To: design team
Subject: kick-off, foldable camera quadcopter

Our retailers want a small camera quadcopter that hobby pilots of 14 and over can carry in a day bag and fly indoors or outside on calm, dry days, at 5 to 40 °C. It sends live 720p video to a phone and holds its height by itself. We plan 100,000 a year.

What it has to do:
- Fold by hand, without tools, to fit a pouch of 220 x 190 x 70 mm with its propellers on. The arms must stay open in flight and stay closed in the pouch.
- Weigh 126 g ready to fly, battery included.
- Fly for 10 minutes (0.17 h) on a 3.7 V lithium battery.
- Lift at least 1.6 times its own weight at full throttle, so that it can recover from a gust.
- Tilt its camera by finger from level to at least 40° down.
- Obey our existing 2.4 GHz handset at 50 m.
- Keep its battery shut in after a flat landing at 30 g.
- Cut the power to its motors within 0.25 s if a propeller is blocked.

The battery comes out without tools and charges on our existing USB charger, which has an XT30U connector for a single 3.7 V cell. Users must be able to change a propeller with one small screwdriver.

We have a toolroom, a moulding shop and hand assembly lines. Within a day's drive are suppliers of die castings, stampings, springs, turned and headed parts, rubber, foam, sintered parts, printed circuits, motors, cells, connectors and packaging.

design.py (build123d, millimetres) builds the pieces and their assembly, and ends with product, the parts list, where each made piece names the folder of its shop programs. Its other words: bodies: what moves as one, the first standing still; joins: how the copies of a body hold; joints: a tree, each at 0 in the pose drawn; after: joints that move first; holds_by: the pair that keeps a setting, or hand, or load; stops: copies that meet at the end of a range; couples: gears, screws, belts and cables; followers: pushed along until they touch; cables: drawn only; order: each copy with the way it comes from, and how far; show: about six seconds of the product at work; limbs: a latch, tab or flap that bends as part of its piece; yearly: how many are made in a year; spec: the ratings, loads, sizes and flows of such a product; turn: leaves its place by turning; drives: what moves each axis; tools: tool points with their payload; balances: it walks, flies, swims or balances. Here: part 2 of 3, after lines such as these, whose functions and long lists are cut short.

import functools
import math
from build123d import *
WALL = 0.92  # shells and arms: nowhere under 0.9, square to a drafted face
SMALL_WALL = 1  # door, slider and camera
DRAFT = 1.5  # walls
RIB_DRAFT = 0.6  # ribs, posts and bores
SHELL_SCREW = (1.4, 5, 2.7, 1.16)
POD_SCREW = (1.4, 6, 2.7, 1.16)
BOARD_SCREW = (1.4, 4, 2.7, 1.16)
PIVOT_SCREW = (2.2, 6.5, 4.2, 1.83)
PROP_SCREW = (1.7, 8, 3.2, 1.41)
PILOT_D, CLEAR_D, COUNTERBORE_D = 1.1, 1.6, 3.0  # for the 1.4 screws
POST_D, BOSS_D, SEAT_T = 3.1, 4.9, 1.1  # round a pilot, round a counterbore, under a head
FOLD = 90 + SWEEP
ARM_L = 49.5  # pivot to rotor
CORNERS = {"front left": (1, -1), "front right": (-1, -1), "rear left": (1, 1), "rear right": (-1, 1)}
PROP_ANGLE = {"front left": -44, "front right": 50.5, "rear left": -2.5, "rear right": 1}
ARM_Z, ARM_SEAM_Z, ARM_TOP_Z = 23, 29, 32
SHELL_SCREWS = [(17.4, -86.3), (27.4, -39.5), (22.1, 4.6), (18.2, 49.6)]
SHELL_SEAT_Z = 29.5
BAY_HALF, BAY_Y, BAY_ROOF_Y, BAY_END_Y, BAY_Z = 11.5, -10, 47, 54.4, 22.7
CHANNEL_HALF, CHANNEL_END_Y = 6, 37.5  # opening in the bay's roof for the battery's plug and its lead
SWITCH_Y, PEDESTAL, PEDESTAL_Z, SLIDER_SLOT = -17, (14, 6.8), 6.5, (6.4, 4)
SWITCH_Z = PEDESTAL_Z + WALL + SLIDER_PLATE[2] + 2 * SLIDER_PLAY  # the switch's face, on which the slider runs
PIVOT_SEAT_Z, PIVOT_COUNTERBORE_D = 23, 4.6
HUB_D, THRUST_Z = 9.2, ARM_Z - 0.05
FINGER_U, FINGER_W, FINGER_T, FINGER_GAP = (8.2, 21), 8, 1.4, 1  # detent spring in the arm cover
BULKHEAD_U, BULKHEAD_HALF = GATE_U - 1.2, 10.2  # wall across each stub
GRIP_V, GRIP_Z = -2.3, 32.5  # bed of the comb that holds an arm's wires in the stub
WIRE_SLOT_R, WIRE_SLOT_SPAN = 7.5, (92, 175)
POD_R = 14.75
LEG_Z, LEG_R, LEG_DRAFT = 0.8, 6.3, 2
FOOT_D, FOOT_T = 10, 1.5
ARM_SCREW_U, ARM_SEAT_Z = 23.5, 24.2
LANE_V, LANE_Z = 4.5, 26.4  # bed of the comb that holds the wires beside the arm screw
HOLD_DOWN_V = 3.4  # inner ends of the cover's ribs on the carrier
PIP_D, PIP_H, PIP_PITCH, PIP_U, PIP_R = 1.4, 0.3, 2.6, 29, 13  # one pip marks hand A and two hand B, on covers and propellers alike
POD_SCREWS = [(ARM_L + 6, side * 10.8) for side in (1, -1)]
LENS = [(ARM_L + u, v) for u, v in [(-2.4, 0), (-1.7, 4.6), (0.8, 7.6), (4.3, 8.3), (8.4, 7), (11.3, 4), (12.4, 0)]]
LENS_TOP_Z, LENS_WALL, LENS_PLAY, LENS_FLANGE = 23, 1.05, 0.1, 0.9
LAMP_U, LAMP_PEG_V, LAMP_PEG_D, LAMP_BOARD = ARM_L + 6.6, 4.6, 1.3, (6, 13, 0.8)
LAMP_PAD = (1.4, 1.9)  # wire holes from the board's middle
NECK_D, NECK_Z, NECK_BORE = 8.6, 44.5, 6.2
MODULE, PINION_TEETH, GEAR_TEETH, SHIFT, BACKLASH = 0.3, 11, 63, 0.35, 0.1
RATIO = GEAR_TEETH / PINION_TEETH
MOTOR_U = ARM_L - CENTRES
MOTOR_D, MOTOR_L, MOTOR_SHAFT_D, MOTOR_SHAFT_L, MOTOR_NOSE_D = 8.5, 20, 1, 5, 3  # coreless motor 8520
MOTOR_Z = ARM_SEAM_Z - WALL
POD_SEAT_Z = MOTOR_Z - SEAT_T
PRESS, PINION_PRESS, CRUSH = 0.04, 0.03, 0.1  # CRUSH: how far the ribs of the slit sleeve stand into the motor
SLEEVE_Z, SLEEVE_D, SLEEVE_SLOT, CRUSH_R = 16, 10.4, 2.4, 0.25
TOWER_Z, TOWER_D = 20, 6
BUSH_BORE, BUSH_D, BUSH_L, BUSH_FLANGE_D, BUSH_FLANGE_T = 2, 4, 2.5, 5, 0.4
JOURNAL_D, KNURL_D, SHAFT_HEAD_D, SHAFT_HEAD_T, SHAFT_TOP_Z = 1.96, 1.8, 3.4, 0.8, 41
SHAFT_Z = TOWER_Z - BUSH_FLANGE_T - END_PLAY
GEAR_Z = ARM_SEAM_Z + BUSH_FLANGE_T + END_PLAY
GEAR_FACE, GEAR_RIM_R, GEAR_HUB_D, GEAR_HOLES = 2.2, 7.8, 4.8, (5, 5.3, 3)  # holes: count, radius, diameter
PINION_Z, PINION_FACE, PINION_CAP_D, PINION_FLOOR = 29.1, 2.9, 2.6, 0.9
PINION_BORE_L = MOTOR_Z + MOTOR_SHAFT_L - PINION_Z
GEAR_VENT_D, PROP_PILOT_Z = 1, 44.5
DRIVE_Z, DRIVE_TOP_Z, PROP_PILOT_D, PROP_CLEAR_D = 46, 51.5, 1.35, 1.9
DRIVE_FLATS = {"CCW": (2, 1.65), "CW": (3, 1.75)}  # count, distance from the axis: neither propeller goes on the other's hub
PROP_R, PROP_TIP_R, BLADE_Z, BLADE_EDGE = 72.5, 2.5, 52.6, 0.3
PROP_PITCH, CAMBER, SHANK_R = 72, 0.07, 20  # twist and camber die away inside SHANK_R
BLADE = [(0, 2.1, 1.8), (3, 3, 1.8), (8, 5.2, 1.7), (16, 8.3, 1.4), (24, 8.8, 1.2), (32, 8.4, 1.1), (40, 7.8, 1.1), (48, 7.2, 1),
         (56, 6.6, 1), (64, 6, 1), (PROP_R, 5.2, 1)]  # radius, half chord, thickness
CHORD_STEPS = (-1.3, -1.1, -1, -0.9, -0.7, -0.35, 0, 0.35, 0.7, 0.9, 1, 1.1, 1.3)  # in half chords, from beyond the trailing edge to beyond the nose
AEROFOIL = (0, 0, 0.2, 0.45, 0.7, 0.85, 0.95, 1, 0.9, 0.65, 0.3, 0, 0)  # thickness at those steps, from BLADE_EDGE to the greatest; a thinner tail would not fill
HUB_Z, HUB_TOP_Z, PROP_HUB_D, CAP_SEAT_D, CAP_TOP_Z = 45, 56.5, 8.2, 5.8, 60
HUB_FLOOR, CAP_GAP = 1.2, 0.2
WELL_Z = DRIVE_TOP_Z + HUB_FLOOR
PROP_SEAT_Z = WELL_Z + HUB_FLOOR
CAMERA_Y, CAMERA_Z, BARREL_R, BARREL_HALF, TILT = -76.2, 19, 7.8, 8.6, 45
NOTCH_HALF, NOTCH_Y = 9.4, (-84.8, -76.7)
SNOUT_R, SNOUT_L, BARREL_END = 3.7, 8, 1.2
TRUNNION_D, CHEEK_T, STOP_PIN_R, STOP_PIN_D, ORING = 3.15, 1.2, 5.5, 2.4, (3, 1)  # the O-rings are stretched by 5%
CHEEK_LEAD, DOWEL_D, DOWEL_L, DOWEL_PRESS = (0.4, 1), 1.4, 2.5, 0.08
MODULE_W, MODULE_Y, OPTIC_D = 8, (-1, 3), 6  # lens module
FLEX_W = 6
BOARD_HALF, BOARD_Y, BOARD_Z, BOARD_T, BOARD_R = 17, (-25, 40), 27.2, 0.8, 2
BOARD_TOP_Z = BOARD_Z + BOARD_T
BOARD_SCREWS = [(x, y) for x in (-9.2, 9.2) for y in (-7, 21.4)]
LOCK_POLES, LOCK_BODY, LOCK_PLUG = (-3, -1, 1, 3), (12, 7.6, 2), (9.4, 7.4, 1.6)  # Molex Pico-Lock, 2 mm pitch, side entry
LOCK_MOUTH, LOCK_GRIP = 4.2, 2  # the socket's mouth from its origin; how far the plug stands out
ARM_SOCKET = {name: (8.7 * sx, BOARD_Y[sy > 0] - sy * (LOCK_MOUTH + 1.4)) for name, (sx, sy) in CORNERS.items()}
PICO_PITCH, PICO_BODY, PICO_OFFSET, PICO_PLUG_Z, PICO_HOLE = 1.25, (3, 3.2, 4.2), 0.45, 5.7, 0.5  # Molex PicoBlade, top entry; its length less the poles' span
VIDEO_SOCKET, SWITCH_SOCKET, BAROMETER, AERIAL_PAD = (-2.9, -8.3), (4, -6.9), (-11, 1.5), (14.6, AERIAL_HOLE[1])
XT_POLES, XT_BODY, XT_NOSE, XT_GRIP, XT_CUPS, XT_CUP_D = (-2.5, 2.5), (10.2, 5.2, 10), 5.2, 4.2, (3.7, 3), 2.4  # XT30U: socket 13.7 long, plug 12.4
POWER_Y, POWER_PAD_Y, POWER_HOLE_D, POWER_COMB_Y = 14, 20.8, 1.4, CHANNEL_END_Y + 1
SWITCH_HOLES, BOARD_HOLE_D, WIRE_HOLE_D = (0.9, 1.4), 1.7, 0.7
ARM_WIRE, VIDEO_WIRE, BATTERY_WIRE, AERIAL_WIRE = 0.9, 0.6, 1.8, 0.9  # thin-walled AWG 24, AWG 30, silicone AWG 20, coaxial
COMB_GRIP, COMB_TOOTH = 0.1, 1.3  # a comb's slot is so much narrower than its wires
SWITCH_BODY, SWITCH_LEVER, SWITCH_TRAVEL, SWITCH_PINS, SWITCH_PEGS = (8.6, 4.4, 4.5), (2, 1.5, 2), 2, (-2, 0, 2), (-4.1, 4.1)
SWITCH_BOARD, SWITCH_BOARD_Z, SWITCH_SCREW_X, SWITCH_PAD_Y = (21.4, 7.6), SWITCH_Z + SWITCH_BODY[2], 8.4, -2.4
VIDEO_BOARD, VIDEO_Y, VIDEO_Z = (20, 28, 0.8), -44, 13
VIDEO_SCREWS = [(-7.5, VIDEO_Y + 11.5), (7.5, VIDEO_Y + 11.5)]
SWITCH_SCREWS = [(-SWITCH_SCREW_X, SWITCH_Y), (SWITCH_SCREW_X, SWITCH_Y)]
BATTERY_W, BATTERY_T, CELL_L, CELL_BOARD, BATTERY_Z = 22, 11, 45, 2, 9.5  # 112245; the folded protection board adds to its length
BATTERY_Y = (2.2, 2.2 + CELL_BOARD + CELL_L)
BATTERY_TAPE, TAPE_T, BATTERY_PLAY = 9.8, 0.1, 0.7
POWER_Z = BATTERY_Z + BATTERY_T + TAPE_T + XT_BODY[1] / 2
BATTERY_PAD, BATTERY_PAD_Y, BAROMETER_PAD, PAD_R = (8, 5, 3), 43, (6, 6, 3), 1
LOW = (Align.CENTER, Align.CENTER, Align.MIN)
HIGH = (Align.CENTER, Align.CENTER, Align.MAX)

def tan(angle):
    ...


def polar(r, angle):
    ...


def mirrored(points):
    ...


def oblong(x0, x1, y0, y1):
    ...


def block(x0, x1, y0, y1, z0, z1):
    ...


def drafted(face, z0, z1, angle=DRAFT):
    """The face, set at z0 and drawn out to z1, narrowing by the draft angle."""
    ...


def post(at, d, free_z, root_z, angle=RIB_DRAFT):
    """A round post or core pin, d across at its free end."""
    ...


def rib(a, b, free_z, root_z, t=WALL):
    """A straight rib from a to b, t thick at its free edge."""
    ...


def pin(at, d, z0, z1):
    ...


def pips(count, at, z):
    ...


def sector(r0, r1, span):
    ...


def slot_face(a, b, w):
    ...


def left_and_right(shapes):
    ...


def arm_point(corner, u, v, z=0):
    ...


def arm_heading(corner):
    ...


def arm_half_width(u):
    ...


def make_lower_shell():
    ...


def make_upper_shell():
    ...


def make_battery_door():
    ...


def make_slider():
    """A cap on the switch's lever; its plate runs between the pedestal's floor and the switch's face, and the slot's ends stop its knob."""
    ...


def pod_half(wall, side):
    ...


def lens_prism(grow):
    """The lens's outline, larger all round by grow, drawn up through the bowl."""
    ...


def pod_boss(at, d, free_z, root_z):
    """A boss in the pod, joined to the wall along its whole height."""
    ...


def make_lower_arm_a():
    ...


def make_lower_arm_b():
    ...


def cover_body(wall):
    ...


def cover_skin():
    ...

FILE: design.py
@functools.cache
def arm_cover():
    seat = ARM_SEAT_Z + SEAT_T
    with BuildPart() as room:
        add(cover_body(WALL))
        add([pod_boss(at, POST_D, ARM_SEAM_Z, NECK_Z) for at in POD_SCREWS], mode=Mode.SUBTRACT)
        add([rib((MOTOR_U, side * HOLD_DOWN_V), (MOTOR_U, side * POD_R), ARM_SEAM_Z, NECK_Z) for side in (1, -1)], mode=Mode.SUBTRACT)  # clamp the carrier's motor end on its ledges
    with BuildPart() as cover:
        add(cover_skin())
        add(room.part, mode=Mode.SUBTRACT)
        add(post((ARM_SCREW_U, 0), POST_D, seat, ARM_TOP_Z - WALL / 2))
        half = arm_half_width(ARM_SCREW_U) - WALL / 2 - 0.1
        add(block(FINGER_U[0], ARM_SCREW_U + 2.5, -half, half, ARM_TOP_Z - FINGER_T, ARM_TOP_Z - WALL / 2))  # thickens the finger and the webs beside it
        add(rib((ARM_SCREW_U, 1), (ARM_SCREW_U, half), ARM_SEAM_Z + 0.1, ARM_TOP_Z - WALL / 2))  # closes the lower arm's comb, clear of the wires
        with BuildSketch(Plane.XY.offset(ARM_SEAM_Z + 1)):
            Circle(HUB_D / 2)
            add(sector(HUB_D / 4, WIRE_SLOT_R, WIRE_SLOT_SPAN))
            v = (FINGER_W + FINGER_GAP) / 2
            add(oblong(0, FINGER_U[0], -v, v))
            add([slot_face((FINGER_GAP / 2, side * v), (FINGER_U[1] - FINGER_GAP / 2, side * v), FINGER_GAP) for side in (1, -1)])
        extrude(amount=4, mode=Mode.SUBTRACT)
        add([pin((ARM_L, 0), NECK_BORE, NECK_Z - 5, NECK_Z), pin((ARM_SCREW_U, 0), PILOT_D, seat, ARM_TOP_Z - WALL),
             *[pin(at, PILOT_D, ARM_SEAM_Z, POD_SEAT_Z + POD_SCREW[1] + 0.7) for at in POD_SCREWS]], mode=Mode.SUBTRACT)
    return cover.part


def make_arm_cover_a():
    with BuildPart() as cover:
        add(arm_cover())
        add(pips(1, PIP_U, ARM_TOP_Z))
    return cover.part


def make_arm_cover_b():
    with BuildPart() as cover:
        add(arm_cover())
        add(pips(2, PIP_U, ARM_TOP_Z))
        mirror(about=Plane.XZ, mode=Mode.REPLACE)
    return cover.part


@functools.cache
def lens_skin():
    """The lens as seen from below: flush with the bowl, its flange inside it."""
    with BuildPart() as flange:
        add(pod_half(WALL + 0.02, -1))
        add(lens_prism(LENS_FLANGE), mode=Mode.INTERSECT)
        add(block(LENS[1][0] + 0.3, LENS[-2][0] - 0.2, -POD_R, POD_R, 0, ARM_SEAM_Z), mode=Mode.INTERSECT)
        add([post(at, BOSS_D + 0.5, LEG_Z + 10, ARM_SEAM_Z) for at in POD_SCREWS], mode=Mode.SUBTRACT)
    with BuildPart() as skin:
        add(pod_half(0, -1))
        add(lens_prism(-LENS_PLAY), mode=Mode.INTERSECT)
        add(flange.part)
        split(bisect_by=Plane.XY.offset(LENS_TOP_Z), keep=Keep.BOTTOM)
    return skin.solid()


def make_lens():
    pegs = [(LAMP_U, side * LAMP_PEG_V) for side in (1, -1)]
    with BuildPart() as hollow:
        add(pod_half(LENS_WALL, -1))
        add(lens_prism(-LENS_PLAY - LENS_WALL), mode=Mode.INTERSECT)
        add(pod_half(WALL + LENS_WALL, -1))
        add([post(at, 2.4, LENS_TOP_Z + 1, LENS_TOP_Z - 8) for at in pegs], mode=Mode.SUBTRACT)
    with BuildPart() as lens:
        add(lens_skin())
        add(hollow.part, mode=Mode.SUBTRACT)
        add([pin(at, LAMP_PEG_D, LENS_TOP_Z, LENS_TOP_Z + 1.4) for at in pegs])
    return lens.part


def make_lamp_board():
    with BuildPart() as board:
        with BuildSketch():
            RectangleRounded(*LAMP_BOARD[:2], 1)
            with Locations((0, LAMP_PEG_V), (0, -LAMP_PEG_V)):
                Circle(LAMP_PEG_D / 2 + 0.1, mode=Mode.SUBTRACT)
            with Locations(LAMP_PAD, (LAMP_PAD[0], -LAMP_PAD[1])):
                Circle(WIRE_HOLE_D / 2, mode=Mode.SUBTRACT)
        extrude(amount=LAMP_BOARD[2])
    return board.part


def make_foot():
    with BuildPart() as foot:
        Cone(FOOT_D / 2 - 0.8, FOOT_D / 2, FOOT_T, align=HIGH)
    return foot.part


# ================================================================ rotor drive
def bush_seat(z, way):
    """The seat of a bush in the carrier's tower: six ribs centre it and take up the scatter, so that the tower cannot crack.

    The bush cannot leave: its flange lies between the tower and the gear, or the shaft's head.
    """
    r = BUSH_D / 2
    with BuildPart() as seat:
        add(pin((0, 0), BUSH_D + 0.1, *sorted((z, z + way * BUSH_L))))
        with BuildSketch(Plane.XY.offset(z)):
            with PolarLocations(r - PRESS / 2 + CRUSH_R, 6):
                Circle(CRUSH_R)
        extrude(amount=way * BUSH_L, mode=Mode.SUBTRACT)
        add(post((0, 0), BUSH_D - 0.3, z + way * 0.4, z, 38))
    return seat.solid().translate((ARM_L, 0, 0))


def motor_seat():
    """A drafted bore with a lead-in; five straight crush ribs along it grip the can."""
    r = MOTOR_D / 2
    with BuildPart() as seat:
        with BuildSketch(Plane.XZ):
            Polygon((0, SLEEVE_Z), (r + 0.1, SLEEVE_Z), (r - PRESS / 2, MOTOR_Z), (2.4, MOTOR_Z), (2.4, ARM_SEAM_Z), (0, ARM_SEAM_Z), align=None)
        revolve(axis=Axis.Z)
        with BuildSketch(Plane.XY.offset(SLEEVE_Z)):
            with PolarLocations(r - CRUSH + CRUSH_R, 5):
                Circle(CRUSH_R)
        extrude(amount=MOTOR_Z - SLEEVE_Z, mode=Mode.SUBTRACT)
        add(post((0, 0), MOTOR_D - 0.3, SLEEVE_Z + 0.5, SLEEVE_Z, 38))
    return seat.solid().translate((MOTOR_U, 0, 0))


def make_carrier():
    motor, rotor = (MOTOR_U, 0), (ARM_L, 0)
    with BuildPart() as carrier:
        with BuildSketch(Plane.XY.offset(MOTOR_Z)):
            add([slot_face(rotor, at, 4.2) for at in POD_SCREWS])
            with Locations(rotor):
                Circle(POD_R - WALL - 0.25, mode=Mode.INTERSECT)
            add(slot_face(motor, rotor, TOWER_D + 1))
            add(slot_face(rotor, (LAMP_U - 1, 0), 2.4))
            with Locations(motor):
                Circle(SLEEVE_D / 2 + 0.2)
            add([slot_face(at, Vector(at) * 2 - Vector(rotor), CLEAR_D) for at in POD_SCREWS], mode=Mode.SUBTRACT)  # forks under the pod screws
        extrude(amount=WALL)
        add([post(motor, SLEEVE_D, SLEEVE_Z, MOTOR_Z), post(rotor, TOWER_D, TOWER_Z, MOTOR_Z),
             rib(motor, rotor, TOWER_Z + 1, MOTOR_Z), rib(rotor, (LAMP_U - 0.3, 0), LENS_TOP_Z + LAMP_BOARD[2] + 0.2, MOTOR_Z)])  # the fin keeps lamp board and lens from being pushed in
        add(motor_seat(), mode=Mode.SUBTRACT)
        add(rib((MOTOR_U - SLEEVE_D, 0), (MOTOR_U - 2, 0), MOTOR_Z - 1.2, SLEEVE_Z, SLEEVE_SLOT), mode=Mode.SUBTRACT)  # way of the motor's leads
        add([bush_seat(TOWER_Z, 1), bush_seat(ARM_SEAM_Z, -1), post(rotor, BUSH_D - 0.8, ARM_SEAM_Z, TOWER_Z)], mode=Mode.SUBTRACT)
    return carrier.part


def gear_plan(teeth, shift, addendum):
    """Involute teeth of 20 degrees with the deep root of fine moulded gears, one of them centred on +x."""
    pitch = MODULE * teeth / 2
    base, root, tip = pitch * math.cos(math.radians(20)), pitch + MODULE * (shift - 1.4), pitch + MODULE * (shift + addendum)
    involute = lambda r: math.sqrt(max(r / base, 1) ** 2 - 1) - math.acos(min(base / r, 1))
    thick = MODULE * (math.pi / 2 + 2 * shift * tan(20)) - BACKLASH / 2
    half = lambda r: math.degrees(thick / (2 * pitch) + involute(pitch) - involute(r))
    start = max(root, base)
    radii, step = [start, (start + tip) / 2, tip], 360 / teeth
    with BuildSketch() as sketch:
        with BuildLine():
            for a in [k * step for k in range(teeth)]:
                for side in (-1, 1):
                    ThreePointArc(*[polar(r, a + side * half(r)) for r in radii])
                    if root < base:
                        Line(polar(root, a + side * half(root)), polar(base, a + side * half(base)))
                Line(polar(tip, a - half(tip)), polar(tip, a + half(tip)))
                Line(polar(root, a + half(root)), polar(root, a + step - half(root)))
        make_face()
    return sketch.face()


def make_pinion():
    """It is pressed on until the motor's shaft meets the floor of its bore."""
    with BuildPart() as pinion:
        extrude(gear_plan(PINION_TEETH, SHIFT, 0.85), PINION_FACE, dir=(0, 0, 1))
        add(post((0, 0), PINION_CAP_D - 0.05, PINION_BORE_L + PINION_FLOOR, PINION_FACE))
        with Locations(Plane.XY.rotated((180, 0, 0))):
            CounterSinkHole((MOTOR_SHAFT_D - PINION_PRESS) / 2, MOTOR_SHAFT_D / 2 + 0.15, PINION_BORE_L)
    return pinion.part


def drive_stub(spin, play):
    """The end of the gear's hub, with two or three flats; with play, the socket of the propeller."""
    count, reach = DRIVE_FLATS[spin]
    with BuildSketch() as plan:
        Circle(GEAR_HUB_D / 2 + play)
        with PolarLocations(reach + play + GEAR_HUB_D / 2, count):
            Rectangle(GEAR_HUB_D, GEAR_HUB_D + 2, mode=Mode.SUBTRACT)
    return plan.face()


def shaft_bore():
    """Bore of the main gear: tight on the knurl, with a lead-in; its floor stops on the shaft's end and sets the end play."""
    r = (KNURL_D - PRESS) / 2
    with BuildPart() as bore:
        with BuildSketch(Plane.XZ):
            Polygon((0, GEAR_Z), (r + 0.06, GEAR_Z), (r, GEAR_Z + 0.3), (r, SHAFT_TOP_Z - 0.25), (r - 0.17, SHAFT_TOP_Z), (0, SHAFT_TOP_Z), align=None)
        revolve(axis=Axis.Z)
    return bore.solid()


def main_gear(spin):
    with BuildPart() as gear:
        extrude(gear_plan(GEAR_TEETH, -SHIFT, 1).translate((0, 0, GEAR_Z)), GEAR_FACE, dir=(0, 0, 1))
        add(pin((0, 0), 2 * GEAR_RIM_R, GEAR_Z + WALL, GEAR_Z + GEAR_FACE), mode=Mode.SUBTRACT)
        add(post((0, 0), GEAR_HUB_D + 0.05, DRIVE_Z, GEAR_Z + WALL))
        add(drafted(drive_stub(spin, 0), DRIVE_Z, DRIVE_TOP_Z, RIB_DRAFT))
        chamfer(gear.faces().sort_by(Axis.Z)[-1].edges(), 0.15)  # small, so that it cannot lead a wrong propeller on
        with BuildSketch(Plane.XY.offset(GEAR_Z)):
            with PolarLocations(GEAR_HOLES[1], GEAR_HOLES[0], 180):
                Circle(GEAR_HOLES[2] / 2)
        extrude(amount=WALL, mode=Mode.SUBTRACT)
        add([shaft_bore(), post((0, 0), GEAR_VENT_D, SHAFT_TOP_Z, PROP_PILOT_Z), pin((0, 0), PROP_PILOT_D, PROP_PILOT_Z, DRIVE_TOP_Z)], mode=Mode.SUBTRACT)
    return gear.part


def make_main_gear_ccw():
    return main_gear("CCW")


def make_main_gear_cw():
    return main_gear("CW")


def shaft_profile(journal_d):
    r, k, h = journal_d / 2, KNURL_D / 2, SHAFT_HEAD_D / 2
    shoulder, top = GEAR_Z - SHAFT_Z, SHAFT_TOP_Z - SHAFT_Z
    return [(0, -SHAFT_HEAD_T), (h - 0.2, -SHAFT_HEAD_T), (h, 0.2 - SHAFT_HEAD_T), (h, 0), (r, 0), (r, shoulder - 0.1), (k, shoulder + 0.1), (k, top - 0.3), (k - 0.2, top), (0, top)]


def make_rotor_shaft():
    with BuildPart() as shaft:
        with BuildSketch(Plane.XZ):
            Polygon(*shaft_profile(JOURNAL_D), align=None)
        revolve(axis=Axis.Z)
    return shaft.part


def make_bush():
    with BuildPart() as bush:
        Cylinder(BUSH_D / 2, BUSH_L - BUSH_FLANGE_T, align=HIGH)
        Cylinder(BUSH_FLANGE_D / 2, BUSH_FLANGE_T, align=LOW)
        Hole(BUSH_BORE / 2)
        rims = bush.edges().filter_by(GeomType.CIRCLE).group_by(Axis.Z)
        chamfer(rims[0] + rims[-1], 0.12)
    return bush.part


def make_motor():
    with BuildPart() as can:
        Cylinder(MOTOR_D / 2, MOTOR_L, align=HIGH)
        fillet(can.edges().group_by(Axis.Z)[-1], 0.4)
        Cylinder(MOTOR_NOSE_D / 2, 0.5, align=LOW)
        with Locations((0, 0, -MOTOR_L)):
            Cylinder(MOTOR_D / 2 - 0.5, 0.8, mode=Mode.SUBTRACT)  # the brush cap lies inside the rim
        with Locations((0, 0, 0.5)):
            Hole(MOTOR_SHAFT_D / 2 + 0.03, MOTOR_L - 1.5)
    return can.part


def make_motor_shaft():
    # its end is knurled for the pinion, and drawn plain
    with BuildPart() as shaft:
        with Locations((0, 0, MOTOR_SHAFT_L)):
            Cylinder(MOTOR_SHAFT_D / 2, MOTOR_SHAFT_L + MOTOR_L - 3, align=HIGH)
        chamfer(shaft.edges().group_by(Axis.Z)[-1], 0.1)
    return shaft.part


# ================================================================ propeller
def camber_z(x, y):
    """Height of the blades' middle surface."""
    grown, widest = 1 - math.exp(-(x / SHANK_R) ** 2), max(c for _, c, _ in BLADE)
    slope = grown * PROP_PITCH / (2 * math.pi * x) if x else 0
    return BLADE_Z + y * slope + 2 * widest * CAMBER * grown * (0.4 - (y / widest) ** 2)


def blade_lines():
    """Across both blades at each station: points of the camber line, each with the thickness there.

    The nose is round and the tail tapers, each to a land for the mould's parting; toward the hub the edges thicken.
    """
    rows, lines = [BLADE[0], *BLADE[2:], (PROP_R + 8, BLADE[-1][1] - 0.7, BLADE[-1][2])], []
    for x, c, t in [*[(-r, c, t) for r, c, t in reversed(rows[1:])], *rows]:
        edge = BLADE_EDGE + (t - BLADE_EDGE) * math.exp(-(2 * x / SHANK_R) ** 2)
        lines.append([(x, c * s, camber_z(x, c * s), edge + (t - edge) * part) for s, part in zip(CHORD_STEPS, AEROFOIL if x > 0 else AEROFOIL[::-1])])
    return lines


def hub_hollows(spin):
    """The socket on the gear's flats, and the well for the cap."""
    with BuildPart() as socket:
        add(drafted(drive_stub(spin, 0.1), DRIVE_Z + 0.1, DRIVE_TOP_Z, RIB_DRAFT))
        add(post((0, 0), GEAR_HUB_D + 0.4, DRIVE_Z + 0.1, HUB_Z, 12))
    return socket.solid(), post((0, 0), CAP_SEAT_D, WELL_Z, HUB_TOP_Z)


@functools.cache
def propeller(spin):
    sections = []
    for line in blade_lines():
        upper, lower = [[Vector(x, y, z + side * t / 2) for x, y, z, t in line] for side in (1, -1)]
        sections.append(Wire([Edge.make_spline(upper, parameters=list(CHORD_STEPS)), Edge.make_line(upper[-1], lower[-1]),
                              Edge.make_spline(lower[::-1], parameters=list(CHORD_STEPS)), Edge.make_line(lower[0], upper[0])]))
    with BuildSketch() as plan:
        with BuildLine():
            edges = [Spline(*[(r, side * c) for r, c, _ in BLADE]) for side in (1, -1)]
            Line(edges[0] @ 1, edges[1] @ 1)
            Line(edges[0] @ 0, edges[1] @ 0)
        make_face()
        fillet(plan.vertices().group_by(Axis.X)[-1], PROP_TIP_R)
        mirror(about=Plane.YZ)
    with BuildPart() as part:
        add(Solid.make_loft(sections))
        extrude(plan.sketch, CAP_TOP_Z + 5, dir=(0, 0, 1), mode=Mode.INTERSECT)
        with BuildSketch(Plane.XZ.rotated((0, 0, 90))):
            r = PROP_HUB_D / 2
            Polygon((0, HUB_Z), (r - 0.4, HUB_Z), (r, BLADE_Z - 1.4), (r, BLADE_Z + 1.4), (r - 0.1, HUB_TOP_Z), (0, HUB_TOP_Z), align=None)
        revolve(axis=Axis.Z)
        add([*hub_hollows(spin), pin((0, 0), PROP_CLEAR_D, DRIVE_Z, HUB_TOP_Z)], mode=Mode.SUBTRACT)
    return part.part


def blade_pips(count):
    """On top of both blades, so that they stay in balance."""
    marks = [pips(1, r, camber_z(r, 0) + BLADE[3][2] / 2 + 0.1)[0] for r in [PIP_R + k * PIP_PITCH for k in range(count)]]
    return left_and_right(marks)


def make_propeller_ccw():
    with BuildPart() as part:
        add(propeller("CCW"))
        add(blade_pips(1))
    return part.part


def make_propeller_cw():
    with BuildPart() as part:
        add(propeller("CW"))
        add(blade_pips(2))
        mirror(about=Plane.XZ, mode=Mode.REPLACE)
    return part.part


def cap_counterbore():
    return post((0, 0), PROP_SCREW[2] + 0.3, PROP_SEAT_Z, CAP_TOP_Z)


def make_hub_cap():
    """The propeller's screw clamps its spigot on the floor of the hub."""
    r, spigot, rim = PROP_HUB_D / 2 - 0.1, CAP_SEAT_D / 2 - 0.1, HUB_TOP_Z + CAP_GAP
    with BuildPart() as cap:
        with BuildSketch(Plane.XZ):
            with BuildLine():
                Polyline((r / 2, CAP_TOP_Z), (0, CAP_TOP_Z), (0, WELL_Z), (spigot - 0.3, WELL_Z), (spigot, WELL_Z + 0.3), (spigot + 0.04, rim), (r, rim))
                TangentArc((r, rim), (r / 2, CAP_TOP_Z), tangent=(-0.05, 1))
            make_face()
        revolve(axis=Axis.Z)
        add([cap_counterbore(), pin((0, 0), PROP_CLEAR_D, WELL_Z, PROP_SEAT_Z)], mode=Mode.SUBTRACT)
    return cap.part


# ================================================================ camera
@functools.cache
def camera_skin():
    """Half of the barrel, pulled along z, which is the tilt axis; the lens looks toward -y."""
    with BuildPart() as skin:
        Cone(BARREL_R, BARREL_R - BARREL_HALF * tan(DRAFT), BARREL_HALF, align=LOW)
        fillet(skin.edges().group_by(Axis.Z)[-1], 0.8)
        with Locations(Plane.XZ.offset(3)):
            Cone(SNOUT_R + 1.5, SNOUT_R, SNOUT_L - 3, align=LOW, rotation=(0, 0, -90))
        split(bisect_by=Plane.XY)
        end = NOTCH_HALF + CHEEK_T
        add([pin((0, 0), TRUNNION_D, BARREL_HALF, end + 0.3), pin((0, STOP_PIN_R), STOP_PIN_D, BARREL_HALF, end)])
        chamfer(skin.faces().sort_by(Axis.Z)[-1].edges(), 0.3)
    return skin.solid()


def make_camera_half():
    y, half = sum(MODULE_Y) / 2, MODULE_W / 2 + 0.05
    pins = [(side * 5, -3.4) for side in (1, -1)]
    with BuildPart() as room:
        Cone(BARREL_R - SMALL_WALL, BARREL_R - SMALL_WALL - (BARREL_HALF - BARREL_END) * tan(DRAFT), BARREL_HALF - BARREL_END, align=LOW)
        add([rib((-BARREL_R, y), (BARREL_R, y), 0.5, BARREL_HALF, SMALL_WALL), rib((0, -BARREL_R), (0, BARREL_R), FLEX_W / 2 + 0.3, BARREL_HALF, SMALL_WALL),
             *[drafted(slot_face(at, Vector(at) * 1.3, 3.4), BARREL_HALF, 0, RIB_DRAFT) for at in pins]], mode=Mode.SUBTRACT)
    with BuildPart() as shell:
        add(camera_skin())
        add(room.part, mode=Mode.SUBTRACT)
        add(drafted(oblong(-half - 0.05, half + 0.05, MODULE_Y[0] - 0.1, MODULE_Y[1] + 0.1), 0, half, RIB_DRAFT), mode=Mode.SUBTRACT)
        with Locations(Plane.XZ):
            Cylinder(OPTIC_D / 2 + 0.05, SNOUT_L - SMALL_WALL, align=LOW, rotation=(0, 0, -90), mode=Mode.SUBTRACT)
            Cylinder(OPTIC_D / 2 - 0.6, SNOUT_L, align=LOW, rotation=(0, 0, -90), mode=Mode.SUBTRACT)
        add(drafted(oblong(-0.9, 0.9, BARREL_R - 2, BARREL_R + 1), 0, FLEX_W / 2 + 0.3, RIB_DRAFT), mode=Mode.SUBTRACT)  # way of the flex cable
        add(pin(pins[0], DOWEL_D, -DOWEL_L, 0))  # each half's dowel is pressed into the other's hole
        chamfer(shell.faces().sort_by(Axis.Z)[0].edges(), 0.2)
        with Locations(Plane((*pins[1], 0), z_dir=(0, 0, -1))):
            CounterSinkHole((DOWEL_D - DOWEL_PRESS) / 2, DOWEL_D / 2 + 0.15, DOWEL_L + 0.4)
    return shell.part


def make_lens_module():
    """It looks along +z."""
    with BuildPart() as module:
        with Locations((0, 0, -sum(MODULE_Y) / 2)):
            Box(MODULE_W, MODULE_W, MODULE_Y[1] - MODULE_Y[0])
        Cylinder(OPTIC_D / 2 - 0.4, 4, align=LOW)  # focusing thread
        with Locations((0, 0, 4)):
            Cylinder(OPTIC_D / 2, SNOUT_L - SMALL_WALL - 4.05, align=LOW)
            Cylinder(OPTIC_D / 2 - 0.7, SNOUT_L - 4.1, align=LOW)
        with Locations((0, 0, SNOUT_L - 0.1)):
            Cone(1.1, 2.2, 0.6, align=HIGH, mode=Mode.SUBTRACT)
    return module.part


def make_o_ring():
    with BuildPart() as ring:
        Torus((ORING[0] + ORING[1]) / 2, ORING[1] / 2)
    return ring.part


def make_video_board():
    w, long, t = VIDEO_BOARD
    with BuildPart() as board:
        with BuildSketch():
            RectangleRounded(w, long, 1)
            with Locations([(x, y - VIDEO_Y) for x, y in VIDEO_SCREWS]):
                Circle(BOARD_HOLE_D / 2, mode=Mode.SUBTRACT)
        extrude(amount=t)
        with Locations((-1, -1, t)):
            Box(13, 13, 1.8, align=LOW)  # shield can over the radio
        with Locations((0, 1.8 - long / 2, t)):
            Box(FLEX_W + 4, 3.2, 1.2, align=LOW)  # flex connector
        with Locations((7.8, -6, t)):
            Cylinder(1, 1.3, align=LOW)  # aerial socket
        with Locations((0, -3, 0)):
            Box(9, 9, 1, align=HIGH)  # video processor
        with Locations((0, 6.5, 0)):
            Box(5.2, 5.2, 1.6, align=HIGH)  # flash memory
    return board.part


# ================================================================ electrics
def socket_angle(name):
    """An arm's socket opens toward its end of the board."""
    return 90 + 90 * CORNERS[name][1]


def pico_poles(count):
    return [(k - (count - 1) / 2) * PICO_PITCH for k in range(count)]


def board_holes():
    """Through holes of the flight board: place and diameter."""
    return [*[(at, BOARD_HOLE_D) for at in BOARD_SCREWS], (AERIAL_PAD, WIRE_HOLE_D), *[((x, POWER_PAD_Y), POWER_HOLE_D) for x in XT_POLES],
            *[((x + p, y), PICO_HOLE) for (x, y), count in ((VIDEO_SOCKET, 4), (SWITCH_SOCKET, 2)) for p in pico_poles(count)]]


def make_flight_board():
    with BuildPart() as board:
        with BuildSketch():
            with Locations((0, sum(BOARD_Y) / 2)):
                RectangleRounded(2 * BOARD_HALF, BOARD_Y[1] - BOARD_Y[0], BOARD_R)
            for at, d in board_holes():
                with Locations(at):
                    Circle(d / 2, mode=Mode.SUBTRACT)
        extrude(amount=BOARD_T)
    return board.part

def make_switch_board():
    holes = [*[((x, 0), BOARD_HOLE_D) for x, _ in SWITCH_SCREWS], *[((x, SWITCH_PAD_Y), WIRE_HOLE_D) for x in SWITCH_PINS[:2]],
             *[((x, 0), SWITCH_HOLES[0]) for x in SWITCH_PINS], *[((x, 0), SWITCH_HOLES[1]) for x in SWITCH_PEGS]]
    with BuildPart() as board:
        with BuildSketch():
            RectangleRounded(*SWITCH_BOARD, 1)
            for at, d in holes:
                with Locations(at):
                    Circle(d / 2, mode=Mode.SUBTRACT)
        extrude(amount=BOARD_T)
    return board.part


def make_socket():
    """It opens toward -y."""
    (w, deep, high), (plug_w, plug_deep, plug_high) = LOCK_BODY, LOCK_PLUG
    with BuildPart() as socket:
        add(block(-w / 2, w / 2, -LOCK_MOUTH, deep - LOCK_MOUTH, 0, high))
        add(block(-plug_w / 2, plug_w / 2, -LOCK_MOUTH, plug_deep - LOCK_GRIP - LOCK_MOUTH, (high - plug_high) / 2, (high + plug_high) / 2), mode=Mode.SUBTRACT)
        add(block(-2, 2, -LOCK_MOUTH, -1, high / 2, high), mode=Mode.SUBTRACT)  # keyway
    return socket.part


def make_plug():
    (w, deep, high), middle, end = LOCK_PLUG, LOCK_BODY[2] / 2, -LOCK_MOUTH - LOCK_GRIP
    with BuildPart() as plug:
        add(block(-(w + PRESS) / 2, (w + PRESS) / 2, end, end + deep, middle - high / 2, middle + high / 2))
        add(block(-1.9, 1.9, end, -1.2, middle, 2 * middle))  # key
        add(block(-LOCK_BODY[0] / 2, LOCK_BODY[0] / 2, end, end + 1.2, middle - high / 2, middle + high / 2))  # grip
    return plug.part


def pico_socket(count):
    w, deep, high = PICO_BODY[0] + (count - 1) * PICO_PITCH, *PICO_BODY[1:]
    with BuildPart() as socket:
        with Locations((0, PICO_OFFSET, 0)):
            Box(w, deep, high, align=LOW)
        with Locations((0, PICO_OFFSET, high)):
            Box(w - 1, deep - 1, high - 1, align=HIGH, mode=Mode.SUBTRACT)
            with Locations((0, deep / 2, 0)):
                Box(w - 2.4, 1.2, high - 2, align=HIGH, mode=Mode.SUBTRACT)  # keyway
        with Locations([(p, 0, 0) for p in pico_poles(count)]):
            Box(0.3, 0.3, 2.3, align=HIGH)
    return socket.part


def pico_plug(count):
    w, deep = PICO_BODY[0] + (count - 1) * PICO_PITCH, PICO_BODY[1]
    with BuildPart() as plug:
        with Locations((0, PICO_OFFSET, 1)):
            Box(w - 1 + PRESS, deep - 1 + PRESS, PICO_PLUG_Z - 1, align=LOW)
        with Locations((0, PICO_OFFSET + deep / 2 - 0.35, 2.4)):
            Box(w - 2.6, 0.5, PICO_PLUG_Z - 2.4, align=LOW)  # key
        with Locations((0, PICO_OFFSET, PICO_PLUG_Z)):
            Box(w, deep - 0.4, 0.8, align=HIGH)  # grip
    return plug.part


def make_video_socket():
    return pico_socket(4)


def make_video_plug():
    return pico_plug(4)


def make_switch_socket():
    return pico_socket(2)


def make_switch_plug():
    return pico_plug(2)


def xt_plan(wall):
    """The XT30's outline: square at the plus pole, round at the minus pole."""
    w, deep = XT_BODY[0] - 2 * wall, XT_BODY[1] - 2 * wall
    with BuildSketch() as plan:
        Rectangle(w, deep)
        fillet(plan.vertices().group_by(Axis.X)[0], deep / 2 - 0.2)
    return plan.face()


def make_power_socket():
    with BuildPart() as socket:
        extrude(xt_plan(0), XT_BODY[2], dir=(0, 0, 1))
        extrude(xt_plan(0.6).translate((0, 0, XT_BODY[2])), XT_NOSE + 0.2, dir=(0, 0, -1), mode=Mode.SUBTRACT)
        with Locations([(p, 0, 0) for p in XT_POLES]):
            Cylinder(XT_CUP_D / 2, XT_CUPS[0], align=HIGH)  # solder cups, under their sleeves
    return socket.part


def make_power_plug():
    with BuildPart() as plug:
        extrude(xt_plan(0).translate((0, 0, XT_BODY[2])), XT_GRIP, dir=(0, 0, 1))
        extrude(xt_plan(0.6 - PRESS / 2).translate((0, 0, XT_BODY[2])), XT_NOSE, dir=(0, 0, -1))
        with Locations([(p, 0, XT_BODY[2] + XT_GRIP) for p in XT_POLES]):
            Cylinder(XT_CUP_D / 2, XT_CUPS[1], align=LOW)  # solder cups, under their sleeves
    return plug.part


def make_switch():
    long, w, high = SWITCH_BODY
    with BuildPart() as body:
        Box(long, w, high, align=LOW)
        with Locations((0, 0, high)):
            Box(SWITCH_LEVER[0] + SWITCH_TRAVEL + 0.04, SWITCH_LEVER[1] + 0.1, 1, align=HIGH, mode=Mode.SUBTRACT)
        with Locations([(x, 0, 0) for x in SWITCH_PINS]):
            Box(0.6, 0.4, 3, align=HIGH)
        with Locations([(x, 0, 0) for x in SWITCH_PEGS]):
            Box(0.3, 1.1, 3, align=HIGH)
    return body.part


def make_switch_lever():
    with BuildPart() as lever:
        with Locations((0, 0, SWITCH_BODY[2] - 0.95)):
            Box(*SWITCH_LEVER[:2], SWITCH_LEVER[2] + 0.95, align=LOW)
    return lever.part


def make_battery():
    y0, y1 = BATTERY_Y[0] + CELL_BOARD, BATTERY_Y[1]
    with BuildPart() as cell:
        add(block(-BATTERY_W / 2, BATTERY_W / 2, y0, y1, 0, BATTERY_T))
        fillet(cell.edges().filter_by(Axis.Y), 1.4)
        fillet(cell.faces().sort_by(Axis.Y)[-1].edges(), 0.8)
    return cell.part


def make_battery_end():
    """The protection board, under tape that wraps the cell's end."""
    half = BATTERY_W / 2 + TAPE_T
    with BuildPart() as end:
        add(block(-half, half, BATTERY_Y[0], BATTERY_Y[0] + BATTERY_TAPE, -TAPE_T, BATTERY_T + TAPE_T))
        fillet(end.edges().filter_by(Axis.Y), 1.4 + TAPE_T)
        add(make_battery(), mode=Mode.SUBTRACT)
    return end.part


def pad(size):
    with BuildPart() as foam:
        with BuildSketch():
            RectangleRounded(*size[:2], PAD_R)
        extrude(amount=size[2])
    return foam.part


def make_battery_pad():
    return pad(BATTERY_PAD)


def make_barometer_pad():
    return pad(BAROMETER_PAD)


def screw(d, long, head_d, head_h):
    """A thread-forming pan-head screw with its cross recess."""
    with BuildPart() as part:
        with BuildSketch(Plane.XZ):
            with BuildLine():
                Polyline((0.35 * head_d, head_h), (0, head_h), (0, -long), (0.1 * d, -long), (d / 2, 0.8 * d - long), (d / 2, 0), (head_d / 2, 0), (head_d / 2, 0.55 * head_h))
                TangentArc((head_d / 2, 0.55 * head_h), (0.35 * head_d, head_h), tangent=(0, 1))
            make_face()
        revolve(axis=Axis.Z)
        with BuildSketch(Plane.XY.offset(head_h)):
            Rectangle(0.55 * head_d, 0.13 * head_d)
            Rectangle(0.13 * head_d, 0.55 * head_d)
        extrude(amount=-0.55 * head_h, mode=Mode.SUBTRACT)
    return part.part


def make_shell_screw():
    return screw(*SHELL_SCREW)


def make_pod_screw():
    return screw(*POD_SCREW)


def make_board_screw():
    return screw(*BOARD_SCREW)


def make_pivot_screw():
    return screw(*PIVOT_SCREW)


def make_propeller_screw():
    return screw(*PROP_SCREW)


# ================================================================ assembly
HAND_A = [name for name, (sx, sy) in CORNERS.items() if sx != sy]  # these fold and spin counter-clockwise, so each rotor's drag holds its arm against the open stop
HAND_B = [name for name in CORNERS if name not in HAND_A]
ARMS = HAND_A + HAND_B
OVER = Location((0, 0, 0), (180, 0, 0))


def on_arm(name, u=0, v=0, z=0):
    return Location(arm_point(CORNERS[name], u, v, z), arm_heading(CORNERS[name]))


def on_rotor(name, z=0):
    return Location(arm_point(CORNERS[name], ARM_L, 0, z), PROP_ANGLE[name])


def on_motor(name, z):
    """Turned so that the pinion's teeth mesh with the gear's."""
    line = arm_heading(CORNERS[name]) + 180
    return Location(arm_point(CORNERS[name], MOTOR_U, 0, z), line + 180 + 180 / PINION_TEETH + (line - PROP_ANGLE[name]) * RATIO)


if __name__ == "__main__":
    lower_arm_a, lower_arm_b, cover_a, cover_b = make_lower_arm_a(), make_lower_arm_b(), make_arm_cover_a(), make_arm_cover_b()
    lens, lamp_board, foot, carrier, bush = make_lens(), make_lamp_board(), make_foot(), make_carrier(), make_bush()
    motor, motor_shaft, pinion, shaft = make_motor(), make_motor_shaft(), make_pinion(), make_rotor_shaft()
    gear_cw, gear_ccw = make_main_gear_cw(), make_main_gear_ccw()
    clockwise, counter_clockwise, cap = make_propeller_cw(), make_propeller_ccw(), make_hub_cap()
    camera_half, o_ring, socket, plug = make_camera_half(), make_o_ring(), make_socket(), make_plug()
    shell_screw, pod_screw, board_screw, pivot_screw, propeller_screw = make_shell_screw(), make_pod_screw(), make_board_screw(), make_pivot_screw(), make_propeller_screw()
    camera = [Location((0, CAMERA_Y, CAMERA_Z), (0, 90 * side, 0)) for side in (1, -1)]
    sockets = [Location((*ARM_SOCKET[n], BOARD_TOP_Z), socket_angle(n)) for n in ARMS]
    video, switched = Location((*VIDEO_SOCKET, BOARD_TOP_Z)), Location((*SWITCH_SOCKET, BOARD_TOP_Z))
    power = Location((0, POWER_Y, POWER_Z), (90, 0, 0))
    assembly = Compound(children=[
        Location() * make_lower_shell(),  # Lower shell-1
        Location() * make_upper_shell(),  # Upper shell-1
        Location() * make_battery_door(),  # Battery door-1
        Location((SWITCH_TRAVEL / 2, SWITCH_Y, 0)) * make_slider(),  # Slider-1
        *[on_arm(n) * lower_arm_a for n in HAND_A],  # Lower arm A
        *[on_arm(n) * lower_arm_b for n in HAND_B],  # Lower arm B
        *[on_arm(n) * cover_a for n in HAND_A],  # Arm cover A
        *[on_arm(n) * cover_b for n in HAND_B],  # Arm cover B
        *[on_arm(n) * lens for n in ARMS],  # Lens
        *[on_arm(n, LAMP_U, 0, LENS_TOP_Z + LAMP_BOARD[2]) * OVER * lamp_board for n in ARMS],  # Lamp board
        *[on_arm(n, MOTOR_U, 0, FOOT_T) * foot for n in ARMS],  # Foot
        *[on_arm(n) * carrier for n in ARMS],  # Carrier
        *[on_arm(n, ARM_L, 0, ARM_SEAM_Z) * bush for n in ARMS],  # Bush
        *[on_arm(n, ARM_L, 0, TOWER_Z) * OVER * bush for n in ARMS],  # Bush
        *[on_arm(n, MOTOR_U, 0, MOTOR_Z) * motor for n in HAND_A],  # Motor CW
        *[on_arm(n, MOTOR_U, 0, MOTOR_Z) * motor for n in HAND_B],  # Motor CCW
        *[on_motor(n, MOTOR_Z) * motor_shaft for n in HAND_A],  # Motor shaft CW
        *[on_motor(n, MOTOR_Z) * motor_shaft for n in HAND_B],  # Motor shaft CCW
        *[on_motor(n, PINION_Z) * pinion for n in ARMS],  # Pinion
        *[on_rotor(n) * gear_cw for n in HAND_B],  # Main gear CW
        *[on_rotor(n) * gear_ccw for n in HAND_A],  # Main gear CCW
        *[on_rotor(n, SHAFT_Z) * shaft for n in ARMS],  # Rotor shaft
        *[on_rotor(n) * clockwise for n in HAND_B],  # Propeller CW
        *[on_rotor(n) * counter_clockwise for n in HAND_A],  # Propeller CCW
        *[on_rotor(n, PROP_SEAT_Z) * propeller_screw for n in ARMS],  # Propeller screw
        *[on_rotor(n) * cap for n in ARMS],  # Hub cap
        *[on_arm(n, *at, POD_SEAT_Z) * OVER * pod_screw for n in ARMS for at in POD_SCREWS],  # Pod screw
        *[on_arm(n, ARM_SCREW_U, 0, ARM_SEAT_Z) * OVER * shell_screw for n in ARMS],  # Arm screw
        *[on_arm(n, 0, 0, PIVOT_SEAT_Z) * OVER * pivot_screw for n in ARMS],  # Pivot screw
        *[Location((*at, SHELL_SEAT_Z)) * OVER * shell_screw for at in mirrored(SHELL_SCREWS)],  # Shell screw
        *[place * camera_half for place in camera],  # Camera half
        *[place * Location((0, 0, (BARREL_HALF + NOTCH_HALF) / 2)) * o_ring for place in camera],  # O-ring
        Location((0, CAMERA_Y, CAMERA_Z), (90, 0, 0)) * make_lens_module(),  # Lens module-1
        Location((0, VIDEO_Y, VIDEO_Z)) * make_video_board(),  # Video board-1
        Location((0, 0, BOARD_Z)) * make_flight_board(),  # Flight board-1
        *[Location((*at, BOARD_TOP_Z)) * board_screw for at in BOARD_SCREWS],  # Board screw
        *[Location((*at, VIDEO_Z + VIDEO_BOARD[2])) * board_screw for at in VIDEO_SCREWS],  # Board screw
        *[Location((*at, SWITCH_BOARD_Z + BOARD_T)) * board_screw for at in SWITCH_SCREWS],  # Board screw
        *[place * socket for place in sockets],  # Socket
        *[place * plug for place in sockets],  # Plug
        video * make_video_socket(),  # Video socket-1
        video * make_video_plug(),  # Video plug-1
        switched * make_switch_socket(),  # Switch socket-1
        switched * make_switch_plug(),  # Switch plug-1
        power * make_power_socket(),  # Power socket-1
        power * make_power_plug(),  # Power plug-1
        Location((0, SWITCH_Y, SWITCH_BOARD_Z)) * make_switch_board(),  # Switch board-1
        Location((0, SWITCH_Y, SWITCH_BOARD_Z)) * OVER * make_switch(),  # Switch-1
        Location((SWITCH_TRAVEL / 2, SWITCH_Y, SWITCH_BOARD_Z)) * OVER * make_switch_lever(),  # Switch lever-1
        Location((*BAROMETER, BOARD_TOP_Z)) * make_barometer_pad(),  # Barometer pad-1
        Location((0, BATTERY_PAD_Y, BAY_Z - BATTERY_PAD[2])) * make_battery_pad(),  # Battery pad-1
        Location((0, 0, BATTERY_Z)) * make_battery(),  # Battery-1
        Location((0, 0, BATTERY_Z)) * make_battery_end(),  # Battery end-1
    ])


# ================================================================ product
BLACK = "#2b2b2e plastic"
MOTOR = "coreless motor 8.5 x 20, shaft 1 with knurled end, 3.7 V, 46000 rpm, with AWG 24 leads"
SWITCH = "miniature slide switch SS-12D07, 2 mm travel, lever 2, 0.3 A 30 V"
BATTERY = "lithium polymer pouch cell 112245, 3.7 V, 900 mAh, 25 C, with protection board and thermistor"


def made(name, material, finish):
    return {"folder": name.lower().replace(" ", "_"), "material": material, "finish": finish}


def tapping(size, finish):
    return {"bought": f"TAPPING {size[0]}x{size[1]}", "finish": finish}


def copies(name):
    """The copies that belong to one corner."""
    k, hand = ARMS.index(name) + 1, "A" if name in HAND_A else "B"
    pair, (rotor, motor) = (k - 1) % 2 + 1, ("CCW", "CW") if hand == "A" else ("CW", "CCW")
    own = {piece: f"{piece}-{k}" for piece in ("Lens", "Lamp board", "Foot", "Carrier", "Pinion", "Rotor shaft", "Propeller screw", "Hub cap", "Arm screw")}
    return own | {"Lower arm": f"Lower arm {hand}-{pair}", "Arm cover": f"Arm cover {hand}-{pair}", "Propeller": f"Propeller {rotor}-{pair}", "Main gear": f"Main gear {rotor}-{pair}",
                  "Motor": f"Motor {motor}-{pair}", "Motor shaft": f"Motor shaft {motor}-{pair}",
                  "Upper bush": f"Bush-{k}", "Lower bush": f"Bush-{k + 4}", "Pod screw 1": f"Pod screw-{2 * k - 1}", "Pod screw 2": f"Pod screw-{2 * k}"}


def of(name, *pieces):
    return [copies(name)[piece] for piece in pieces]


def every(*pieces):
    return [copy for name in ARMS for copy in of(name, *pieces)]


def numbered(piece, first, last):
    return [f"{piece}-{k}" for k in range(first, last + 1)]


def put(what, way, travel):
    return {"put": what, "from": way, "travel": travel}


def hand(name):
    return 1 if name in HAND_A else -1


def arm_way(name, u, v, z=0):
    a, b = Vector(arm_point(CORNERS[name], u, v, z)), Vector(arm_point(CORNERS[name], 0, 0))
    return list((a - b).normalized())


def arm_wire(name, k):
    """Wire k of an arm, from the motor (plus 0, minus 1) or the lamp board (plus 2, minus 3) to its pole of the plug.

    In both combs the motor's pair lies above the lamp's.
    """
    (sx, sy), arm = CORNERS[name], f"arm {name}"
    side, up = (k % 2 - 0.5) * (ARM_WIRE - COMB_GRIP), (1.5 - k // 2) * ARM_WIRE
    lane, r = LANE_V + side, WIRE_SLOT_R - 1.4 + 1.2 * side
    if k < 2:
        v, u, cap = (k - 0.5) * ARM_WIRE, MOTOR_U - MOTOR_D / 2 - 0.55, MOTOR_Z - MOTOR_L + 0.4
        way = [((u + 6, 2 * v, cap), (0, 0, -1)), ((u + 3, 1.5 * v, cap - 3), (-1, 0, 0)), ((u, v, cap), (0, 0, 1)),
               ((u, v, ARM_Z), (0, 0, 1)), ((u - 3.5, v + 1.6, LANE_Z + up - 0.5), (-1, 0.7, 0.3))]
    else:
        pad = (LAMP_U + LAMP_PAD[0], LAMP_PAD[1] * (5 - 2 * k) * hand(name))
        z = LANE_Z + 0.2 + ARM_WIRE * (pad[1] < 0)
        way = [((*pad, LENS_TOP_Z + LAMP_BOARD[2]), (0, 0, 1)), ((pad[0], pad[1] + z - 23.8, z), (0, 1, 0)), *[((pad[0], 4.7, z), (0, 1, 0))] * (pad[1] < 0),
               ((pad[0] - 3, 7.8, z), (-1, 0, 0)), ((MOTOR_U + 1, 5.9, z), (-1, -0.05, 0))]
    way += [((ARM_SCREW_U, lane, LANE_Z + up), (-1, 0, 0)), ((FINGER_U[0] + 3, lane + 0.4, LANE_Z + up), (-1, 0.1, 0)), ((0, r, 27.6 + up), (-1, 0, 0.55)),
            ((*polar(r, 125 - 6 * (up - ARM_WIRE)), ARM_TOP_Z - 1 + up / 2), (*polar(1, 215), 0.75))]
    z = GRIP_Z + up
    stub = [((-14, GRIP_V + side - 0.6, z), (-1, 0, 0)), ((BULKHEAD_U, GRIP_V + side, z), (-1, 0, 0)), ((-31, side + sy, z), (-1, 0.3, 0))]
    x, y = ARM_SOCKET[name]
    x, y, level = x - sy * LOCK_POLES[(1, 0, 2, 3)[k]], y + sy * (LOCK_MOUTH + LOCK_GRIP), BOARD_TOP_Z + LOCK_BODY[2] / 2
    near = ([x + sx * 3.2, y + 3.6 + (11.7 - abs(x)) / 3, level + 0.8 + up], [-sx, 0, -0.2]) if sy > 0 else ([x + sx * 1.5, y - 7, level + up], [-sx * 0.45, 1, -0.2])
    plug = [["frame", *near], ["frame", [x, y, level], [0, -sy, 0]]]
    place = lambda body, points: [[body, list(arm_point(CORNERS[name], *at)), arm_way(name, *to)] for at, to in points]
    colour = (["red", "blue"] if name in HAND_A else ["white", "black"]) + ["red", "black"]
    return {"d": ARM_WIRE, "finish": f"{colour[k]} plastic", "through": place(arm, way) + place("frame", stub) + plug}


def wire(d, colour, *points):
    return {"d": d, "finish": f"{colour} plastic", "through": [["frame", list(at), list(to)] for at, to in points]}


def battery_lead(x, colour):
    """From the cell, in a loop up to its plug."""
    y, r = POWER_Y - XT_BODY[2] - XT_GRIP - XT_CUPS[1], 3.1 * BATTERY_WIRE
    return wire(BATTERY_WIRE, colour, ((x, BATTERY_Y[0], POWER_Z - 2 * r), AHEAD), ((x, y, POWER_Z - 2 * r), AHEAD), ((x, y - r, POWER_Z - r), UP), ((x, y, POWER_Z), AFT))


def power_lead(x, colour):
    """From the socket through its comb and round the board's end. It swings down from the comb, so that socket and plug hang clear of the bay and both can be gripped."""
    y, z, r = BOARD_Y[1], BAY_Z + WALL + 0.1 + BATTERY_WIRE / 2, 3.1 * BATTERY_WIRE
    return wire(BATTERY_WIRE, colour, ((x, POWER_Y + XT_CUPS[0], POWER_Z), AFT), ((x, CHANNEL_END_Y - 1, z), AFT), ((x, y, z), AFT), ((x, y + r, z + r), UP), ((x, y, z + 2 * r), AHEAD),
                ((x, POWER_PAD_Y + r, z + 2 * r), AHEAD), ((x, POWER_PAD_Y, z + r), DOWN), ((x, POWER_PAD_Y, BOARD_TOP_Z), DOWN))


def signal_lead(colour, start, socket, pole):
    """From a lower board, up past the flight board's front edge and down into its plug."""
    (x, y), top, rise = (socket[0] + pole, socket[1]), BOARD_TOP_Z + PICO_PLUG_Z, min(start[1], BOARD_Y[0] - 1.5)
    return wire(VIDEO_WIRE, colour, (start, UP), (((start[0] + x) / 2, rise, BOARD_Z), UP), ((x, rise + 6, top + 3), AFT), ((x, y - 3, top + 3), AFT), ((x, y, top), DOWN))


UP, DOWN, AFT, AHEAD, LEFT, RIGHT = [0, 0, 1], [0, 0, -1], [0, 1, 0], [0, -1, 0], [1, 0, 0], [-1, 0, 0]
VIDEO_TOP_Z, VIDEO_END_Y = VIDEO_Z + VIDEO_BOARD[2], VIDEO_Y + VIDEO_BOARD[1] / 2 - 1
PARKED = {name: (90 + 37 * sx - PROP_ANGLE[name] + 90) % 180 - 90 for name, (sx, sy) in CORNERS.items()}  # blades turned to lie side by side

product = {
    "name": "Folding camera quadcopter",
    "yearly": 100000,
    "pieces": {
        **{name: made(name, "ABS", BLACK) for name in ("Lower shell", "Upper shell", "Battery door", "Slider", "Lower arm A", "Lower arm B", "Arm cover A", "Arm cover B", "Hub cap", "Camera half")},
        **{name: made(name, "PP", BLACK) for name in ("Propeller CW", "Propeller CCW")},
        "Lens": made("Lens", "PC", "white plastic"),
        "Carrier": made("Carrier", "PA6-GF30", "black plastic"),
        "Pinion": made("Pinion", "PA6", "white plastic"),
        "Main gear CW": made("Main gear CW", "acetal (POM)", "white plastic"),
        "Main gear CCW": made("Main gear CCW", "acetal (POM)", "blue plastic"),
        "Rotor shaft": made("Rotor shaft", "stainless steel 420", "stainless steel"),
        "Flight board": made("Flight board", "FR4", "green plastic"),
        "Switch board": made("Switch board", "FR4", "green plastic"),
        "Lamp board": made("Lamp board", "FR4", "white plastic"),
        "Barometer pad": made("Barometer pad", "foam", "grey foam"),
        "Battery pad": made("Battery pad", "foam", "black foam"),
        **{f"Motor {way}": {"bought": f"{MOTOR}, {way}", "material": "steel, nickel plated", "finish": "nickel", "grams": 5.47} for way in ("CW", "CCW")},
        **{f"Motor shaft {way}": {"bought": f"{MOTOR}, {way}", "material": "stainless steel", "finish": "steel", "grams": 0.18} for way in ("CW", "CCW")},
        "Bush": {"bought": "flanged sintered bush 2 x 4 x 2.5, flange 5 x 0.4", "material": "sintered bronze", "finish": "bronze", "grams": 0.17},
        "Foot": {"bought": f"FOOT {FOOT_D}x{FOOT_T}", "finish": "#3a3a3d rubber"},
        "O-ring": {"bought": f"ORING {ORING[0]}x{ORING[1]}", "material": "rubber NBR"},
        "Lens module": {"bought": "720p camera module, 120 degree lens, with flex cable", "material": "plastic, glass", "finish": "black plastic", "grams": 0.7},
        "Video board": {"bought": "Wi-Fi video transmitter board 720p, 3.7 V 1.2 W, with aerial", "material": "FR4", "finish": "green plastic", "grams": 2.2},
        "Socket": {"bought": "Molex Pico-Lock 2.0 socket 205338, 4 poles, 4 A with AWG 24", "material": "PA9T, gilt bronze", "finish": "black plastic", "grams": 0.2},
        "Plug": {"bought": "Molex Pico-Lock 2.0 plug 205341, 4 poles, 4 A with AWG 24", "material": "PA66, gilt bronze", "finish": "black plastic", "grams": 0.15},
        **{f"{use} socket": {"bought": f"Molex PicoBlade socket 53047, {poles} poles, 1 A", "material": "PA66, tinned bronze", "finish": "white plastic", "grams": grams} for use, poles, grams in (("Video", 4, 0.08), ("Switch", 2, 0.05))},
        **{f"{use} plug": {"bought": f"Molex PicoBlade plug 51021, {poles} poles, 1 A", "material": "PBT, tinned bronze", "finish": "white plastic", "grams": grams} for use, poles, grams in (("Video", 4, 0.06), ("Switch", 2, 0.03))},
        "Power socket": {"bought": "XT30U socket for leads, 2 poles, 15 A, 30 A peak", "material": "PA66, gilt brass", "finish": "yellow plastic", "grams": 0.7},
        "Power plug": {"bought": "XT30U plug, 2 poles, 15 A, 30 A peak", "material": "PA66, gilt brass", "finish": "yellow plastic", "grams": 0.8},
        "Switch": {"bought": SWITCH, "material": "zinc steel", "finish": "zinc steel", "grams": 0.37},
        "Switch lever": {"bought": SWITCH, "material": "pom", "finish": "black plastic", "grams": 0.04},
        "Battery": {"bought": BATTERY, "material": "foil pouch, lithium polymer", "finish": "silver foil", "grams": 19.5},
        "Battery end": {"bought": BATTERY, "material": "circuit board under polyimide tape", "finish": "#4a2412 plastic", "grams": 1},
        "Pivot screw": tapping(PIVOT_SCREW, "nickel"),
        "Arm screw": tapping(SHELL_SCREW, "nickel"),
        "Pod screw": tapping(POD_SCREW, "blackened steel"),
        "Shell screw": tapping(SHELL_SCREW, "blackened steel"),
        "Board screw": tapping(BOARD_SCREW, "nickel"),
        "Propeller screw": tapping(PROP_SCREW, "nickel"),
    },
    "bodies": {
        "frame": ["Lower shell-1"],
        **{f"arm {n}": of(n, "Lower arm", "Arm cover", "Lens", "Lamp board", "Foot", "Carrier", "Upper bush", "Lower bush", "Motor", "Arm screw", "Pod screw 1", "Pod screw 2") for n in ARMS},
        **{f"propeller {n}": of(n, "Rotor shaft", "Main gear", "Propeller", "Propeller screw", "Hub cap") for n in ARMS},
        **{f"pinion {n}": of(n, "Motor shaft", "Pinion") for n in ARMS},
        "camera": ["Camera half-1", "Camera half-2", "Lens module-1", "O-ring-1", "O-ring-2"],
        "slider": ["Slider-1", "Switch lever-1"],
    },
    "joins": [
        *[[*of(n, a, b), "press"] for n in ARMS for a, b in [("Upper bush", "Carrier"), ("Lower bush", "Carrier"), ("Motor", "Carrier"), ("Pinion", "Motor shaft"), ("Main gear", "Rotor shaft")]],
        *[[*of(n, "Foot", "Lower arm"), "glue"] for n in ARMS],
        ["Camera half-1", "Camera half-2", "press"],
        *[[copy, "Flight board-1", "solder"] for copy in [*numbered("Socket", 1, 4), "Video socket-1", "Switch socket-1"]],
        ["Switch-1", "Switch board-1", "solder"],
        # the plugs are held by their latches and their contacts' springs, and pull out by hand
        *[[f"Plug-{k}", f"Socket-{k}", "press"] for k in range(1, 5)],
        *[[f"{use} plug-1", f"{use} socket-1", "press"] for use in ("Video", "Switch", "Power")],
        ["Power socket-1", "Battery end-1", "rests"],
        ["Barometer pad-1", "Flight board-1", "glue"],
        ["Battery pad-1", "Lower shell-1", "glue"],
        ["Battery door-1", "Lower shell-1", "snap"],
    ],
    "joints": [
        *[{"name": f"fold {n}", "type": "hinge", "on": "frame", "moves": f"arm {n}", "at": arm_point(CORNERS[n], 0, 0, ARM_SEAM_Z), "axis": [0, 0, hand(n)], "range": [0, FOLD],
           "holds_by": [*of(n, "Arm cover"), "Upper shell-1"],
           **({"after": {f"rotor {n.replace('rear', 'front')}": abs(PROP_ANGLE[n.replace('rear', 'front')])}} if "rear" in n else {})} for n in ARMS],
        *[{"name": f"rotor {n}", "type": "hinge", "on": f"arm {n}", "moves": f"propeller {n}", "at": arm_point(CORNERS[n], ARM_L, 0, ARM_SEAM_Z), "axis": [0, 0, hand(n)]} for n in ARMS],
        *[{"name": f"motor {n}", "type": "hinge", "on": f"arm {n}", "moves": f"pinion {n}", "at": arm_point(CORNERS[n], MOTOR_U, 0, MOTOR_Z), "axis": [0, 0, hand(n)]} for n in ARMS],
        {"name": "tilt", "type": "hinge", "on": "frame", "moves": "camera", "at": [0, CAMERA_Y, CAMERA_Z], "axis": LEFT, "range": [0, TILT], "holds_by": ["O-ring-1", "Lower shell-1"]},
        # the slider's play on the lever lets its knob go on to the slot's ends, which take a hard push
        {"name": "power", "type": "slide", "on": "frame", "moves": "slider", "at": [0, SWITCH_Y, SWITCH_Z], "axis": RIGHT, "range": [0, SWITCH_TRAVEL], "holds_by": ["Switch lever-1", "Switch-1"]},
    ],
